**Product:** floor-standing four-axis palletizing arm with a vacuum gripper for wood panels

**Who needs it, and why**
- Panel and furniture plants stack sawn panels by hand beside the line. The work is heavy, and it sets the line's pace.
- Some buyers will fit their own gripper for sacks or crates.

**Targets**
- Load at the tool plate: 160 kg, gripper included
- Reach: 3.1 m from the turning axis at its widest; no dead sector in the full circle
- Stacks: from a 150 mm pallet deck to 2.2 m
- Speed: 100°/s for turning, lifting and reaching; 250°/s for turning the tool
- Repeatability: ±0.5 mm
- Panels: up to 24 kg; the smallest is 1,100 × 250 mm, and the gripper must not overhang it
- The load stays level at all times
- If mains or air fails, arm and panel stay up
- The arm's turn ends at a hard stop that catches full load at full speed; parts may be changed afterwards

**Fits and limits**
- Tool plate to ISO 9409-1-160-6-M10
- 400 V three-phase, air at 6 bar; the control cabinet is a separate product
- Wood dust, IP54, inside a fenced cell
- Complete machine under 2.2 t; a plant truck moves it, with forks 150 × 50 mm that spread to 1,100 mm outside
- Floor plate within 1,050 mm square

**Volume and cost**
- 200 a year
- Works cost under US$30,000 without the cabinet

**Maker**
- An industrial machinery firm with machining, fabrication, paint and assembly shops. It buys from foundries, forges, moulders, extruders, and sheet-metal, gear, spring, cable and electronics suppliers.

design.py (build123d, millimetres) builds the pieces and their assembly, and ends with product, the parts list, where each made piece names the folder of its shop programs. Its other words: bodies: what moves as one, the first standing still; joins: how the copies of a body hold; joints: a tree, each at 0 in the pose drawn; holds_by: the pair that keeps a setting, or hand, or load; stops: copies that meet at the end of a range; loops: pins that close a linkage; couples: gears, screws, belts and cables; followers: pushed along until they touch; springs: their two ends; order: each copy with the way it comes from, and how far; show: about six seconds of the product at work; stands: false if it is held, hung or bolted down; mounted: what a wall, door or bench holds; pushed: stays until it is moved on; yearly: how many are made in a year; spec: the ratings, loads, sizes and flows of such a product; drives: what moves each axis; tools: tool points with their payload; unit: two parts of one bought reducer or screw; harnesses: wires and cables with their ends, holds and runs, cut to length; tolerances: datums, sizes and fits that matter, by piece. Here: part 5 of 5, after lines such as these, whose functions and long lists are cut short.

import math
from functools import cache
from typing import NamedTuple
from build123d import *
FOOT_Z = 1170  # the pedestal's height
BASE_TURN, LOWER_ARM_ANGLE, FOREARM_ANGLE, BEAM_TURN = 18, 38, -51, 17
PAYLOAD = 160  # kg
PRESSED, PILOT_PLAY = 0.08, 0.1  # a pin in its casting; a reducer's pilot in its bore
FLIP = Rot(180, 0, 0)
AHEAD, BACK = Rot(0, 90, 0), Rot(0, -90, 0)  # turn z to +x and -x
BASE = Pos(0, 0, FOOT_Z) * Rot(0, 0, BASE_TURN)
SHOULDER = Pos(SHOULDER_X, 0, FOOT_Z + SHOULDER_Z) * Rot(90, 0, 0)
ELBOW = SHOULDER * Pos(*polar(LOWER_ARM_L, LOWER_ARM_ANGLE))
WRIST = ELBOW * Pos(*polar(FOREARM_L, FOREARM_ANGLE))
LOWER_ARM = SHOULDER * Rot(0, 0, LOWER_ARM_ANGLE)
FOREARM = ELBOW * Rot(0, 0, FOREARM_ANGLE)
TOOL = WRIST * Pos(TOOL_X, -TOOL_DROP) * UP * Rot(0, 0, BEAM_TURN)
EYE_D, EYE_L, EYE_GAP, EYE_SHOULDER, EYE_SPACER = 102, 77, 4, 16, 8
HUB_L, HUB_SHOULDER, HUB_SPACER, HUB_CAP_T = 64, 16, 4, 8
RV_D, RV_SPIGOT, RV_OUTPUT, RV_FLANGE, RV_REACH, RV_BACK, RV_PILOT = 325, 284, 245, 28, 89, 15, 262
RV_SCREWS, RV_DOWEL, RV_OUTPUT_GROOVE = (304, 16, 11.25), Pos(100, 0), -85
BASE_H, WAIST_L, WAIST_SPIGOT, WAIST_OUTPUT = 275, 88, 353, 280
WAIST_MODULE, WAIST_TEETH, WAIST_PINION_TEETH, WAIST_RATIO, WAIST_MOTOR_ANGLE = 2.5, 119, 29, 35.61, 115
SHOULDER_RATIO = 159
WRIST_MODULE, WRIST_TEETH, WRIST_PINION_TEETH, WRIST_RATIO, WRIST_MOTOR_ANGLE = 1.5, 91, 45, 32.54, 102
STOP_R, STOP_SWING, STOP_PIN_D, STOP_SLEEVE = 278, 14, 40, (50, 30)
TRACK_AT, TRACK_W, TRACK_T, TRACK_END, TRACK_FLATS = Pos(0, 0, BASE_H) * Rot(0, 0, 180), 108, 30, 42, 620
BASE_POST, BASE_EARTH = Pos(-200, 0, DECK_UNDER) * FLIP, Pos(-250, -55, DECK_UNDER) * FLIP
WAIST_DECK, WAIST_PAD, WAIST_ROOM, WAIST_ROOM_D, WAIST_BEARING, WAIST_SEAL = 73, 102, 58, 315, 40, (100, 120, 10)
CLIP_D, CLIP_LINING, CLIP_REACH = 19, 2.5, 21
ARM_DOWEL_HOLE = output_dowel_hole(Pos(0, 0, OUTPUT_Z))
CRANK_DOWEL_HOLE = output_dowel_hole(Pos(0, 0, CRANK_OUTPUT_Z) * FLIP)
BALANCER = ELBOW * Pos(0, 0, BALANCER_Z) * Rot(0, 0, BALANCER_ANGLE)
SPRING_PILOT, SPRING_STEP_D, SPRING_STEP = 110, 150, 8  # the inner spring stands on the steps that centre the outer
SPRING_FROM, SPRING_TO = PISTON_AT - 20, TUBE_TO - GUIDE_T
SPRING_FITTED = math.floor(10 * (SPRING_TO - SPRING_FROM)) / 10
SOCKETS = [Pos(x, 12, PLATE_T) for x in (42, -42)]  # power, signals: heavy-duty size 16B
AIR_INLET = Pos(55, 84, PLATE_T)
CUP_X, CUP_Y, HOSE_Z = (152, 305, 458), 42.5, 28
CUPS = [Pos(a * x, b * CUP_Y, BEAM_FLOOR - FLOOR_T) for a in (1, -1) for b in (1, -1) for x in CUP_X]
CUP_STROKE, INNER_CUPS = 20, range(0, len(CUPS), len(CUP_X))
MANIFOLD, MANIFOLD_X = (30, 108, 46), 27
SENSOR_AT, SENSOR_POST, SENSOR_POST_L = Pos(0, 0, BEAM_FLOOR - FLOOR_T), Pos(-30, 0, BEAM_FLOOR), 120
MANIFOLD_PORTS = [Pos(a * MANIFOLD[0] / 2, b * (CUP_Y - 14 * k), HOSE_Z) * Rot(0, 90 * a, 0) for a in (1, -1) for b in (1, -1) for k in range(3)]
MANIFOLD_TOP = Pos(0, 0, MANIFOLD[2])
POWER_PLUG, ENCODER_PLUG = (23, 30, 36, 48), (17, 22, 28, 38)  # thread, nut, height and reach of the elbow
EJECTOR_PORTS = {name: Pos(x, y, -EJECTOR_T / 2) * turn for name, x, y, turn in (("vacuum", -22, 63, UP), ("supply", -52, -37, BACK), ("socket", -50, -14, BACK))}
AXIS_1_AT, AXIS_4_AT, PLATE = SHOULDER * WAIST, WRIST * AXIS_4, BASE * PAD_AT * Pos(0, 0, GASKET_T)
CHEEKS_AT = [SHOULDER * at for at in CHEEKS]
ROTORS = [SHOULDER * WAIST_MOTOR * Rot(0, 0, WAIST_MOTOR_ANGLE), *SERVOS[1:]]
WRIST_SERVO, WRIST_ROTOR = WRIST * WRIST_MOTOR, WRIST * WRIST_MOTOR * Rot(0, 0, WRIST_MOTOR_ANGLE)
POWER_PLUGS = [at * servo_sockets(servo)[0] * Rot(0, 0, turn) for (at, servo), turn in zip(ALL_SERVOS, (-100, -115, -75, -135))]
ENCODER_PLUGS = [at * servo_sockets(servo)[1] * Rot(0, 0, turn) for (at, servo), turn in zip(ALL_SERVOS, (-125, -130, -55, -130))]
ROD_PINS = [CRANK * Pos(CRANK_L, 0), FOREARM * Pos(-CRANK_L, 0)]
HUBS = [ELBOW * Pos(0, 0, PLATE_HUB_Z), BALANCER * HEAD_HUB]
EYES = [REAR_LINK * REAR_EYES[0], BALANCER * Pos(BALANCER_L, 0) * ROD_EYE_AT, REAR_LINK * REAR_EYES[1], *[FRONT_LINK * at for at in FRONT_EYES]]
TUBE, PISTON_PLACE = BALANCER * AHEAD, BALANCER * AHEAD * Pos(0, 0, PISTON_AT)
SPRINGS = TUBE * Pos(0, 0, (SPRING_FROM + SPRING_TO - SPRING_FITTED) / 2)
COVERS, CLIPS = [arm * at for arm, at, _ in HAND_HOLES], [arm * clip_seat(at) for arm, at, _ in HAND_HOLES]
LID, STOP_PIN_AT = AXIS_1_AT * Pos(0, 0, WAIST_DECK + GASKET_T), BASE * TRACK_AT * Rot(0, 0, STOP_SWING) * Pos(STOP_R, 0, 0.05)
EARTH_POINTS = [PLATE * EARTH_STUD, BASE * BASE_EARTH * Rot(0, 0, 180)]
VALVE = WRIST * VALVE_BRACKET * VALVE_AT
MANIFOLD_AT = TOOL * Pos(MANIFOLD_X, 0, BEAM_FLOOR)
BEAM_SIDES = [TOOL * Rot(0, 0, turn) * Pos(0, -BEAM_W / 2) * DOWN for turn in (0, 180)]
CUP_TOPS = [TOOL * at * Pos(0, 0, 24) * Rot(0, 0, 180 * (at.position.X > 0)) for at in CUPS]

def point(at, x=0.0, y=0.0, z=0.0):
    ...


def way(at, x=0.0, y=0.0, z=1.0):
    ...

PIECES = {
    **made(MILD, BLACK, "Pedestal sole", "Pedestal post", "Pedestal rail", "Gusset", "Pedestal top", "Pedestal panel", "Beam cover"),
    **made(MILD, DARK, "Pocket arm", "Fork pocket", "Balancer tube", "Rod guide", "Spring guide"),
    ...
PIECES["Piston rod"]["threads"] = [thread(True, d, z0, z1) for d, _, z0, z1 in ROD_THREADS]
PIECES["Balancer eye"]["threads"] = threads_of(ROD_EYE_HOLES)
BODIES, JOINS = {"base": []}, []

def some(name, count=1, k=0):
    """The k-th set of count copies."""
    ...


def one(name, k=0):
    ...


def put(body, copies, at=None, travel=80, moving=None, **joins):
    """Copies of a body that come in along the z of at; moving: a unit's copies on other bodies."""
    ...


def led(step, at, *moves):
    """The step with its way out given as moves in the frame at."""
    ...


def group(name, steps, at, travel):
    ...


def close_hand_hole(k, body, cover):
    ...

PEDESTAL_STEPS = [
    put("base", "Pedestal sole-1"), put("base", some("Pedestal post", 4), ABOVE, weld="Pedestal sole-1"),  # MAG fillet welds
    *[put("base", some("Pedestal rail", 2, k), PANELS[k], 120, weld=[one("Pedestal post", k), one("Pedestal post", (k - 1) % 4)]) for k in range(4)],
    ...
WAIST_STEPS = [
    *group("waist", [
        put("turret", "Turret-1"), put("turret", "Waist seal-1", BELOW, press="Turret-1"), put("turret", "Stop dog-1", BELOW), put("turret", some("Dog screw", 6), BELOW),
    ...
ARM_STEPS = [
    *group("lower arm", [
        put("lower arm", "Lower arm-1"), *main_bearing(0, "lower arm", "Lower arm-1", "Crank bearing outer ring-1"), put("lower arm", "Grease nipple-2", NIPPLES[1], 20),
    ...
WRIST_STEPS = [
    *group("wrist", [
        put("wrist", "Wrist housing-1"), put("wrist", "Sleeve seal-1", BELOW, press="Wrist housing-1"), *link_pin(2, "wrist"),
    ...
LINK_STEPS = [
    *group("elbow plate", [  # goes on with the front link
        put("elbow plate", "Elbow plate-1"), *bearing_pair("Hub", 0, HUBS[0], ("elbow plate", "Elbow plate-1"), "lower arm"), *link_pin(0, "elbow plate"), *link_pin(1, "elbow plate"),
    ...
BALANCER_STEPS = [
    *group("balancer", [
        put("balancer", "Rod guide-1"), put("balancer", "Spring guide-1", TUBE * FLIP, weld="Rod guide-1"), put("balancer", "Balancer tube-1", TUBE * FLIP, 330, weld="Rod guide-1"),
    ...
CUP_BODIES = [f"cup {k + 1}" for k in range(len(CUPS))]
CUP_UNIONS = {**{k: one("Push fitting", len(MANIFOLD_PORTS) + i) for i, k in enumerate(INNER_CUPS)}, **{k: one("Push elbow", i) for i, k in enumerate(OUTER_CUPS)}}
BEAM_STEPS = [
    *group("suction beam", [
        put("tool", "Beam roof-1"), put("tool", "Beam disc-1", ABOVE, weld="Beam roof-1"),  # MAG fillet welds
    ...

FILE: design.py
SUPPLY_STEPS = [
    *[put("turret", one(name, k), plugs[k], 20) for k in range(3) for name, plugs in (("Power plug", POWER_PLUGS), ("Encoder plug", ENCODER_PLUGS))],
    led(put("wrist", "Power plug-4"), WRIST, (0, 0, 20), (-110, 0, 0), (0, 0, -40), (0, 250, 0)), put("wrist", "Encoder plug-4", ENCODER_PLUGS[3], 20),
    put("base", "Plate gasket-1", PLATE), put("turret", "Grommet-1", LID, 25, snap="Harness bracket-1"),
    *[step for k in range(4) for step in close_hand_hole(k, *(("lower arm", "Arm cover"), ("forearm", "Forearm cover"))[k // 2])],
    *group("connector plate", [
        put("base", "Connector plate-1"), put("base", some("Base socket", 2), PLATE), put("base", some("Socket screw", 8), PLATE), put("base", "Air inlet-1", PLATE),
        *[put("base", copies, PLATE * FLIP) for copies in ("Lock nut-14", "Earth lock washer-1", "Earth screw-1", some("Board standoff", 4), "Battery board-1", some("Board screw", 4))],
    ], PLATE, 80),
    put("base", some("Plate screw", 6), PLATE), put("base", some("Cable hood", 2), PLATE),
    *[step for k, at in enumerate(BEAM_SIDES) for step in (led(put("tool", one("Beam cover", k)), at, (0, 0, 3), (0, -15, 0), (0, 0, 200)), put("tool", some("Beam screw", 7, k), at))],
]


def hinge(name, on, moves, at, **more):
    return {"name": name, "type": "hinge", "on": on, "moves": moves, "at": point(at), "axis": way(at), **more}


def dowel_tolerance(hole):
    """An output dowel's hole and the reducer's pilot are cut from one zero, square to the reducer's seat."""
    centre = hole.at * RV_DOWEL.inverse()
    pilot, dowel_hole = point(centre, (RV_OUTPUT + PILOT_PLAY) / 2, z=4), point(hole.at, z=-hole.depth / 2)
    return {"datums": [point(centre, y=75), pilot], "features": [{"at": at, "size": "H7", "position": 0.04} for at in (pilot, dowel_hole)]}


def pinned(first, second, at):
    return {"between": [first, second], "at": point(at), "axis": way(at)}


# ---------------------------------------------------------------- wiring and air
# The cabinet is left out. It gives, through the two sockets in the base:
#   motor power   four servo drivers on 3 x 400 V: 21 A (61 A peak) to each 5.5 kW servo on 4 mm2, 6 A (18 A peak) to the wrist's on 1 mm2
#                 each driver trips on short circuit, and on overload by its thermal model of the motor
#   brakes        24 V from the safety relay, 1 A each (wrist 0.6 A), on a pair with its own screen in the motor's cable; they hold without current
#   encoders      5 V 0.15 A and a twisted RS-485 pair from each driver; 3.6 V from the battery board keeps the turn counts
#   gripper       24 V fused 1 A, two outputs (ejector off, blow off: 0.06 A each) and two inputs (vacuum switch, panel sensor); air at 6 bar
#                 12 cups of 125 N hold twice over, by a friction of 0.5: 18 kg at full speed (15 m/s2), or a 24 kg panel with the controller set to 10.7 m/s2, the turn's outward pull included
#                 a cup that misses the panel shuts its flow valve; if the air fails, the non-return valve keeps the vacuum, and only the blow-off lets go
# Every cable is screened, and its screen is clamped all round in the plugs' shells at both ends.
# The stop buttons on cabinet and pendant give a stop of category 1 (IEC 60204-1): the drivers brake along the path, and the safety relay's delayed contacts open the contactors
#   and drop the brakes 1.2 s later. With a 24 kg panel the ramp is 4.8 m/s2, or 10.6 with the turn's outward pull, of the 26 that the cups hold; the ejector runs on. If the mains fail, the drivers ramp down
#   on the motors' own energy, and the 24 V are buffered. Only a driver's fault drops a brake at speed (14 m/s2, or 16.9 with the turn's outward pull), which may throw a dusty panel, or any load of over 34 kg: the fence must catch it.
# The links are unguarded: the robot works in a fenced cell, whose gate switch lies in the same stop circuit.
SERVO_AMPS, WRIST_SERVO_AMPS = 21, 6  # at rated torque


def plugged(socket, plug, kind, at, **more):
    return {"on": socket, "drawn": plug, "by": kind, "at": point(at), "out": way(at), **more}


def ended(copy, kind, at):
    return {"on": copy, "by": kind, "at": point(at), "out": way(at)}


def tied(copy, at):
    return {"tie": copy, **breakout(at)}


def gripped(copy, at):
    return {"by": copy, **breakout(at), "after": copy}


def breakout(at):
    return {"at": point(at), "along": way(at)}


def through(at, *points):
    return [point(at, *xyz) for xyz in points]


def motor_cable(k):
    size, d, amps, brake, pair = ("6x1", 8.8, WRIST_SERVO_AMPS, 0.6, 1) if k == 3 else ("4x4+2x0.75", 13, SERVO_AMPS, 1, 0.75)
    cores = [(f"U{k + 1}", "brown", amps), (f"V{k + 1}", "black", amps), (f"W{k + 1}", "grey", amps), ("PE", "green-yellow", 0), (f"BRAKE{k + 1}", f"red {pair} mm2", brake), ("BRAKE_GND", f"blue {pair} mm2", brake)]
    return {"kind": f"{size} screened robot cable 600 V", "d": d, "from": "power", "to": f"motor{k + 1}",
            "cores": [[net, str(6 * k + i + 1), pin, colour, load] for i, ((net, colour, load), pin) in enumerate(zip(cores, "126345"))]}


def encoder_cable(k):
    cores = [("+5V", "red", 0.15), ("GND", "black", 0.15), (f"SDA{k + 1}", "blue", 0.05), (f"SDB{k + 1}", "white", 0.05), ("VBAT", "brown", 0.001), ("GND", "grey", 0.001)]
    return {"kind": "6x0.25 screened twisted pair robot cable", "d": 6.1, "from": "signals", "to": f"encoder{k + 1}", "cores": [[net, str(6 * k + i + 1), str(i + 1), colour, load] for i, (net, colour, load) in enumerate(cores)]}


def hose(start, end, d=8):
    return {"kind": "blue PU hose", "d": d, "from": start, "to": end}


def single_run(name, start, end, way_points, cable, **more):
    return {"name": name, "ends": {"a": start, "b": end}, "runs": [["a", *way_points, "b"]], "cables": [cable], **more}


def to_floor(name, start, at, length, cable):
    """A lead from the connector plate, which hangs down beside the pedestal and goes on to the cabinet."""
    x, y, z = (BASE.inverse() * at).position
    floor = BASE * Pos(x - 480, y, 15 - FOOT_Z) * AHEAD
    return single_run(name, start, {"by": "open", "at": point(floor), "out": way(floor)}, [length, *through(BASE, (x - 70, y, z - 15), (x - 105, y, z - 130), (x - 115, y, -300), (x - 290, y, 200 - FOOT_Z))], cable)


def cup_hose(k):
    """It follows the plunger's stroke: the short ones arch over and come down into straight fittings, the long ones lie slack."""
    start, top = MANIFOLD_AT * MANIFOLD_PORTS[k] * Pos(0, 0, 18), CUP_TOPS[k]
    end, arch = (top * Pos(0, 0, 18), through(top, (32, 0, 60))) if k in INNER_CUPS else (top * Pos(20, 0, 9) * AHEAD, [])
    length = (185, 260, 416)[k % len(CUP_X)] - math.copysign(MANIFOLD_X, CUPS[k].position.X)
    return single_run(f"Cup hose {k + 1}", ended(one("Push fitting", k), "fitting", start), ended(CUP_UNIONS[k], "fitting", end), [length, *arch], hose("a", "b", 6), after="Tool screw-1")


VALVE_PORTS = {name: VALVE * at for name, at in EJECTOR_PORTS.items()}
SENSOR_BOW = (-45, 0, -115)  # the sensor's cable takes the twist of axis 4 along a slack bow; the hose has its rotary fitting
BASE_TIE = (25, 128)  # the bundle lies beside its tie post: across and up
ROBOT_HARNESS = {
    "name": "Robot",
    "after": "Plate gasket-1",
    "ends": {
        **{name: plugged("Connector plate-1", one("Base socket", k), f"heavy-duty {pins}", PLATE * SOCKETS[k] * FLIP * Pos(0, 0, 12), amps=amps, keyed="coding pins")
           for k, (name, pins, amps) in enumerate((("power", 26, 40), ("signals", 32, 10)))},
        **{f"{name}{k + 1}": plugged(frame, one(plug, k), kind, places[k] * Pos(size[3], 0, size[2]) * AHEAD, keyed="by the branch's length")
           for k, frame in enumerate([*some("Servo frame", 3), "Wrist servo frame-1"])
           for name, plug, kind, places, size in (("motor", "Power plug", "M23 6", POWER_PLUGS, POWER_PLUG), ("encoder", "Encoder plug", "M17 8", ENCODER_PLUGS, ENCODER_PLUG))},
        "battery": {"board": "Battery board-1", "ref": "J1"},
        **{name: {**ended(one("Earth screw", k), "ring M6", EARTH_POINTS[k] * Pos(0, 0, 0.7) * AHEAD), "row": way(EARTH_POINTS[k])} for k, name in enumerate(("earth", "bond"))},
        "air": ended("Air inlet-1", "fitting", PLATE * AIR_INLET * FLIP * Pos(0, 0, 18)),
        "supply": ended("Ejector-1", "fitting", VALVE_PORTS["supply"]),
        "ejector": ended("Ejector-1", "M12 5", VALVE_PORTS["socket"]),
        "sensor": ended("Panel sensor-1", "M8 4", TOOL * SENSOR_AT * Pos(0, 0, 22)),
    },
    "holds": {
        "box": breakout(BASE * Pos(-245, *BASE_TIE) * AHEAD),
        "base": tied("Tie post-1", BASE * Pos(BASE_POST.position.X, *BASE_TIE) * AHEAD),
        "waist": gripped("Grommet-1", LID * Pos(0, 0, -11)),
        "near": breakout(SHOULDER * Pos(-195, -235, 270)),
        "far": breakout(SHOULDER * Pos(-120, -238, -275) * FLIP),
        "turret": tied("Harness bracket-1", AXIS_1_AT * Pos(161, 0, WAIST_DECK + 113) * Rot(0, 21, 0)),
        **{f"clip{k + 1}": gripped(one("Cable clip", k), at * Pos(0, CLIP_REACH, CLIP_D / 2 + CLIP_LINING) * AHEAD) for k, at in enumerate(CLIPS)},
        "wrist": tied("Valve bracket-1", WRIST * Pos(150, -1, 0) * AHEAD),
        "beam": tied("Sensor post-1", TOOL * SENSOR_POST * Pos(8.5, 0, SENSOR_POST_L - 16) * FLIP),
    },
    "runs": [
        *[{"via": [end, length, "box"], "cover": "ties"} for end, length in (("power", 335), ("signals", 335), ("battery", 340))],  # with slack to draw the plate off and change the cell
        ["earth", 390, "box"], ["bond", 160, "box"], ["air", 365, "box"], ["box", 45, "base"],
        ["base", 1400, *through(BASE, (-90, 70, 100), (50, 160, 60), (190, 70, 40), (160, -70, 45), (35, -55, 120), (0, 0, 280)), "waist"],  # a loose turn takes up the twist
        {"via": ["waist", 340, *through(SHOULDER, (-240, -222, 40), (-205, -225, 138)), "near"], "cover": "sleeve"}, ["near", 285, "motor2"], ["near", 380, "encoder2"],
        {"via": ["waist", 385, *through(SHOULDER, (-228, -222, -30), (-150, -232, -110), (-120, -238, -216)), "far"], "cover": "sleeve"},
        ["far", 315, "motor3"], ["far", 420, "encoder3"], ["far", 365, *through(SHOULDER, (-220, -215, -365)), "motor1"], ["far", 435, *through(SHOULDER, (-200, -170, -375), (-250, -20, -330)), "encoder1"],
        {"via": ["waist", 255, *through(SHOULDER, (-220, -232, 0), (-150, -235, 0)), "turret"], "cover": "braid"},
        {"via": ["turret", 585, point(SHOULDER), point(LOWER_ARM, 180, -65), "clip1"], "cover": "braid"},
        {"via": ["clip1", 400, "clip2"], "cover": "braid"},
        {"via": ["clip2", 1020, point(LOWER_ARM, 1080, -20), point(ELBOW), point(FOREARM, 170, 150), "clip3"], "cover": "braid"},
        {"via": ["clip3", 650, "clip4"], "cover": "braid"},
        {"via": ["clip4", 535, point(FOREARM, 1270, 30), point(WRIST, 15, 15), "wrist"], "cover": "braid"},
        ["wrist", 130, "motor4"], ["wrist", 210, "encoder4"], ["wrist", 148, "supply"], ["wrist", 130, "ejector"],
        ["wrist", 635, *through(AXIS_4_AT, (-85, 0, 125), (-30, 0, 155), (-6, 0, 80), (-6, 0, -100)), *through(TOOL, SENSOR_BOW), "beam"], ["beam", 63, "sensor"],
    ],
    "wires": [["PE", "power.25", "earth.1", "4 mm2 green-yellow"], ["PE", "power.26", "bond.1", "4 mm2 green-yellow"],
              *[[net, f"battery.{2 * k + i + 1}", f"signals.{6 * k + i + 5}", f"AWG24 {colour}", 0.001] for k in range(4) for i, (net, colour) in enumerate((("VBAT", "red"), ("GND", "black")))]],
    "cables": [
        *[motor_cable(k) for k in range(4)], *[encoder_cable(k) for k in range(4)], hose("air", "supply"),
        {"kind": "5x0.25 screened robot cable", "d": 5.7, "from": "signals", "to": "ejector",
         "cores": [["+24V", "25", "1", "brown", 0.05], ["BLOW", "26", "2", "white", 0.06], ["IO_GND", "27", "3", "blue", 0.17], ["HELD", "28", "4", "black", 0.01], ["RELEASE", "29", "5", "grey", 0.06]]},
        {"kind": "3x0.25 screened robot cable", "d": 4.8, "from": "signals", "to": "sensor", "cores": [["+24V", "30", "1", "brown", 0.03], ["IO_GND", "31", "3", "blue", 0.03], ["PANEL", "32", "4", "black", 0.01]]},
    ],
}
HOOD_ENDS, AIR_END = [PLATE * at * Pos(0, 0, 100) for at in SOCKETS], PLATE * AIR_INLET * Pos(0, 0, 18)
HARNESSES = [
    ROBOT_HARNESS,
    single_run("Vacuum hose", ended("Ejector-1", "fitting", VALVE_PORTS["vacuum"]), ended("Rotary fitting-1", "fitting", MANIFOLD_AT * MANIFOLD_TOP * Pos(0, 0, 32)),
               [790, *through(WRIST, (345, 163, 32), (378, 115, 12), (335, 58, 3)), *through(AXIS_4_AT, (5, 0, 80), (5, 0, -100))], hose("a", "b"), after="Tool screw-1"),
    *[cup_hose(k) for k in range(len(CUPS))],
    *[to_floor(name, plugged(one("Base socket", k), one("Cable hood", k), "heavy-duty", HOOD_ENDS[k], amps=(40, 10)[k]), HOOD_ENDS[k], 1675, {"kind": "black ready-made screened robot cable", "d": d, "from": "a", "to": "b", "amps": amps})
      for k, (name, d, amps) in enumerate((("Power lead", 22, SERVO_AMPS), ("Signal lead", 14, 1)))],
    to_floor("Air lead", ended("Air inlet-1", "fitting", AIR_END), AIR_END, 1730, hose("a", "b", 12)),
]


LEAN = 90 - LOWER_ARM_ANGLE
product = {
    "name": "Four-axis palletizing robot with suction beam",
    "yearly": 200,
    "pieces": PIECES,
    "bodies": BODIES,
    "joins": JOINS,

    "joints": [
        hinge("waist", "base", "turret", AXIS_1_AT, range=[BASE_TURN - 180, BASE_TURN + 180]),
        hinge("stop pin", "base", "stop pin", BASE * Pos(0, 0, BASE_H + TRACK_T / 2), range=[-2 * STOP_SWING, 0]),
        # The controller also keeps the forearm between 21 degrees above level and 115 below; the ranges stand alone here
        hinge("shoulder", "turret", "lower arm", CHEEKS_AT[0] * FLIP, range=[-44 - LEAN, 100 - LEAN], after={"elbow": 24, "flange": 90 - BEAM_TURN}),
        hinge("elbow", "lower arm", "forearm", ELBOW * FLIP, range=[FOREARM_ANGLE - 21, FOREARM_ANGLE + 115]),  # 163 to 27 degrees between the arms
        hinge("crank", "turret", "crank", CHEEKS_AT[1]),
        hinge("rod pivot", "crank", "push rod", ROD_PINS[0]),
        hinge("plate pivot", "lower arm", "elbow plate", HUBS[0] * Pos(0, 0, HUB_L / 2)),
        hinge("rear link pivot", "turret", "rear link", EYES[0] * Pos(0, 0, EYE_L / 2)),
        hinge("wrist pivot", "forearm", "wrist", WRIST),
        hinge("front link pivot", "elbow plate", "front link", EYES[3] * Pos(0, 0, EYE_L / 2)),
        hinge("flange", "wrist", "tool", AXIS_4_AT, range=[-270 - BEAM_TURN, 270 - BEAM_TURN]),
        hinge("balancer pivot", "lower arm", "balancer", BALANCER),
        {"name": "balancer stroke", "type": "slide", "on": "balancer", "moves": "balancer rod", "at": point(TUBE, z=SPRING_TO), "axis": way(TUBE)},
        hinge("waist gear", "turret", "waist gear", AXIS_1_AT),
        hinge("waist rotor", "turret", "waist rotor", ROTORS[0]),
        hinge("shoulder rotor", "turret", "shoulder rotor", ROTORS[1] * FLIP),
        hinge("elbow rotor", "turret", "elbow rotor", ROTORS[2]),
        hinge("flange gear", "wrist", "flange gear", AXIS_4_AT),
        hinge("flange rotor", "wrist", "flange rotor", WRIST_ROTOR),
        *[{"name": body, "type": "slide", "on": "tool", "moves": body, "at": point(TOOL * at), "axis": way(TOOL), "range": [0, CUP_STROKE], "holds_by": "load"} for body, at in zip(CUP_BODIES, CUPS)],
    ],
    "stops": [*[{"joint": "stop pin", "at": at, "between": ["Stop pin-1", one("Crush tube", k)]} for k, at in enumerate((0, -2 * STOP_SWING))],
              *[{"joint": body, "at": at, "between": [one("Cup plunger", k), one("Cup sleeve", k)]} for k, body in enumerate(CUP_BODIES) for at in (0, CUP_STROKE)]],
    "followers": [{"joint": "stop pin", "between": ["Stop sleeve-1", "Stop dog-1"], "pushed": True}],
    "loops": [
        pinned("push rod", "forearm", ROD_PINS[1]),
        *[pinned(link, other, EYES[k] * Pos(0, 0, EYE_L / 2)) for link, other, k in (("rear link", "elbow plate", 2), ("front link", "wrist", 4), ("balancer rod", "turret", 1))],
    ],
    "couples": [
        {"follows": "waist gear", "drive": "waist", "ratio": -WAIST_RATIO, "between": ["Waist centre gear-1", "Waist reducer carrier-1"], "unit": True},
        {"follows": "waist rotor", "drive": "waist gear", "ratio": -WAIST_TEETH / WAIST_PINION_TEETH, "between": ["Waist pinion-1", "Waist centre gear-1"]},
        {"follows": "shoulder rotor", "drive": "shoulder", "ratio": SHOULDER_RATIO, "between": ["Input gear-1", "Shoulder reducer carrier-1"], "unit": True},
        {"follows": "elbow rotor", "drive": "crank", "ratio": SHOULDER_RATIO, "between": ["Input gear-2", "Shoulder reducer carrier-2"], "unit": True},
        {"follows": "flange gear", "drive": "flange", "ratio": WRIST_RATIO, "between": ["Wrist centre gear-1", "Wrist reducer carrier-1"], "unit": True},
        {"follows": "flange rotor", "drive": "flange gear", "ratio": -WRIST_TEETH / WRIST_PINION_TEETH, "between": ["Wrist pinion-1", "Wrist centre gear-1"]},
    ],
    "springs": [{"copy": copy, "from": ["balancer rod", point(SPRINGS, z=step)], "to": ["balancer", point(SPRINGS, z=SPRING_FITTED - step)]}
                for copy, step in (("Outer spring-1", 0), ("Inner spring-1", SPRING_STEP))],
    "drives": [  # the lesser of motor x ratio x 0.8 and the reducer's rating, which is 2.5 times as high at peak
        {"joint": "waist", "by": ["Servo stator-1", "Servo rotor-1"], "rated": 3136, "peak": 7840, "speed": 120, "brake": True},
        # Worst with the lower arm 65 degrees forward, the beam and full load: the crank takes the forearm's own moment, the balancer 3.1 of the other 7.2 kN m, and this drive 4.1
        {"joint": "shoulder", "by": ["Servo stator-2", "Servo rotor-2"], "rated": 4450, "peak": 12250, "speed": 110, "brake": True},
        {"joint": "elbow", "with": "shoulder", "by": ["Servo stator-3", "Servo rotor-3"], "rated": 4450, "peak": 12250, "speed": 110, "brake": True},  # by crank and push rod
        {"joint": "flange", "by": ["Wrist servo stator-1", "Wrist servo rotor-1"], "rated": 490, "peak": 1225, "speed": 290, "brake": True},
    ],
    "tools": [{"on": "Tool flange-1", "at": point(TOOL), "payload_kg": PAYLOAD}],
    "harnesses": HARNESSES,
    "tolerances": {"Lower arm": dowel_tolerance(ARM_DOWEL_HOLE), "Crank": dowel_tolerance(CRANK_DOWEL_HOLE)},
    "order": [*PEDESTAL_STEPS, *WAIST_STEPS, *ARM_STEPS, *WRIST_STEPS, *LINK_STEPS, *BALANCER_STEPS, *BEAM_STEPS, *SUPPLY_STEPS],
    "show": [
        {"move": {"shoulder": -21}, "seconds": 0.8},
        {"move": {"waist": 90, "flange": -90, "shoulder": -60, "elbow": 36}, "seconds": 1.3},
        {"move": {"shoulder": 5, "elbow": -34}, "seconds": 1.2},
        {"move": {"shoulder": 16, "elbow": -35}, "seconds": 0.5},
        {"move": {"shoulder": -21, "elbow": 0}, "seconds": 0.8},
        {"move": {"waist": 0, "flange": 0}, "seconds": 1.2},
        {"move": {"shoulder": 0}, "seconds": 0.7},
    ],
    "stands": False,
    "mounted": ["Pedestal sole-1"],
    "spec": {
        "grams": 1_990_000,  # by volume: robot 1,550 kg, pedestal 410, suction beam 30
        "volts": 400, "ip": 54, "mates": [["Tool flange-1", "PCD 160"]],
        "loads": [{"on": "Tool flange-1", "newtons": round(9.81 * PAYLOAD), "way": [0, 0, -1], "at": point(TOOL)}],
        "flows": [{"of": "air", "bar": 6, "in": point(AIR_END, z=-2), "out": point(VALVE_PORTS["supply"], z=-2), "bore": 5}],
    },
}
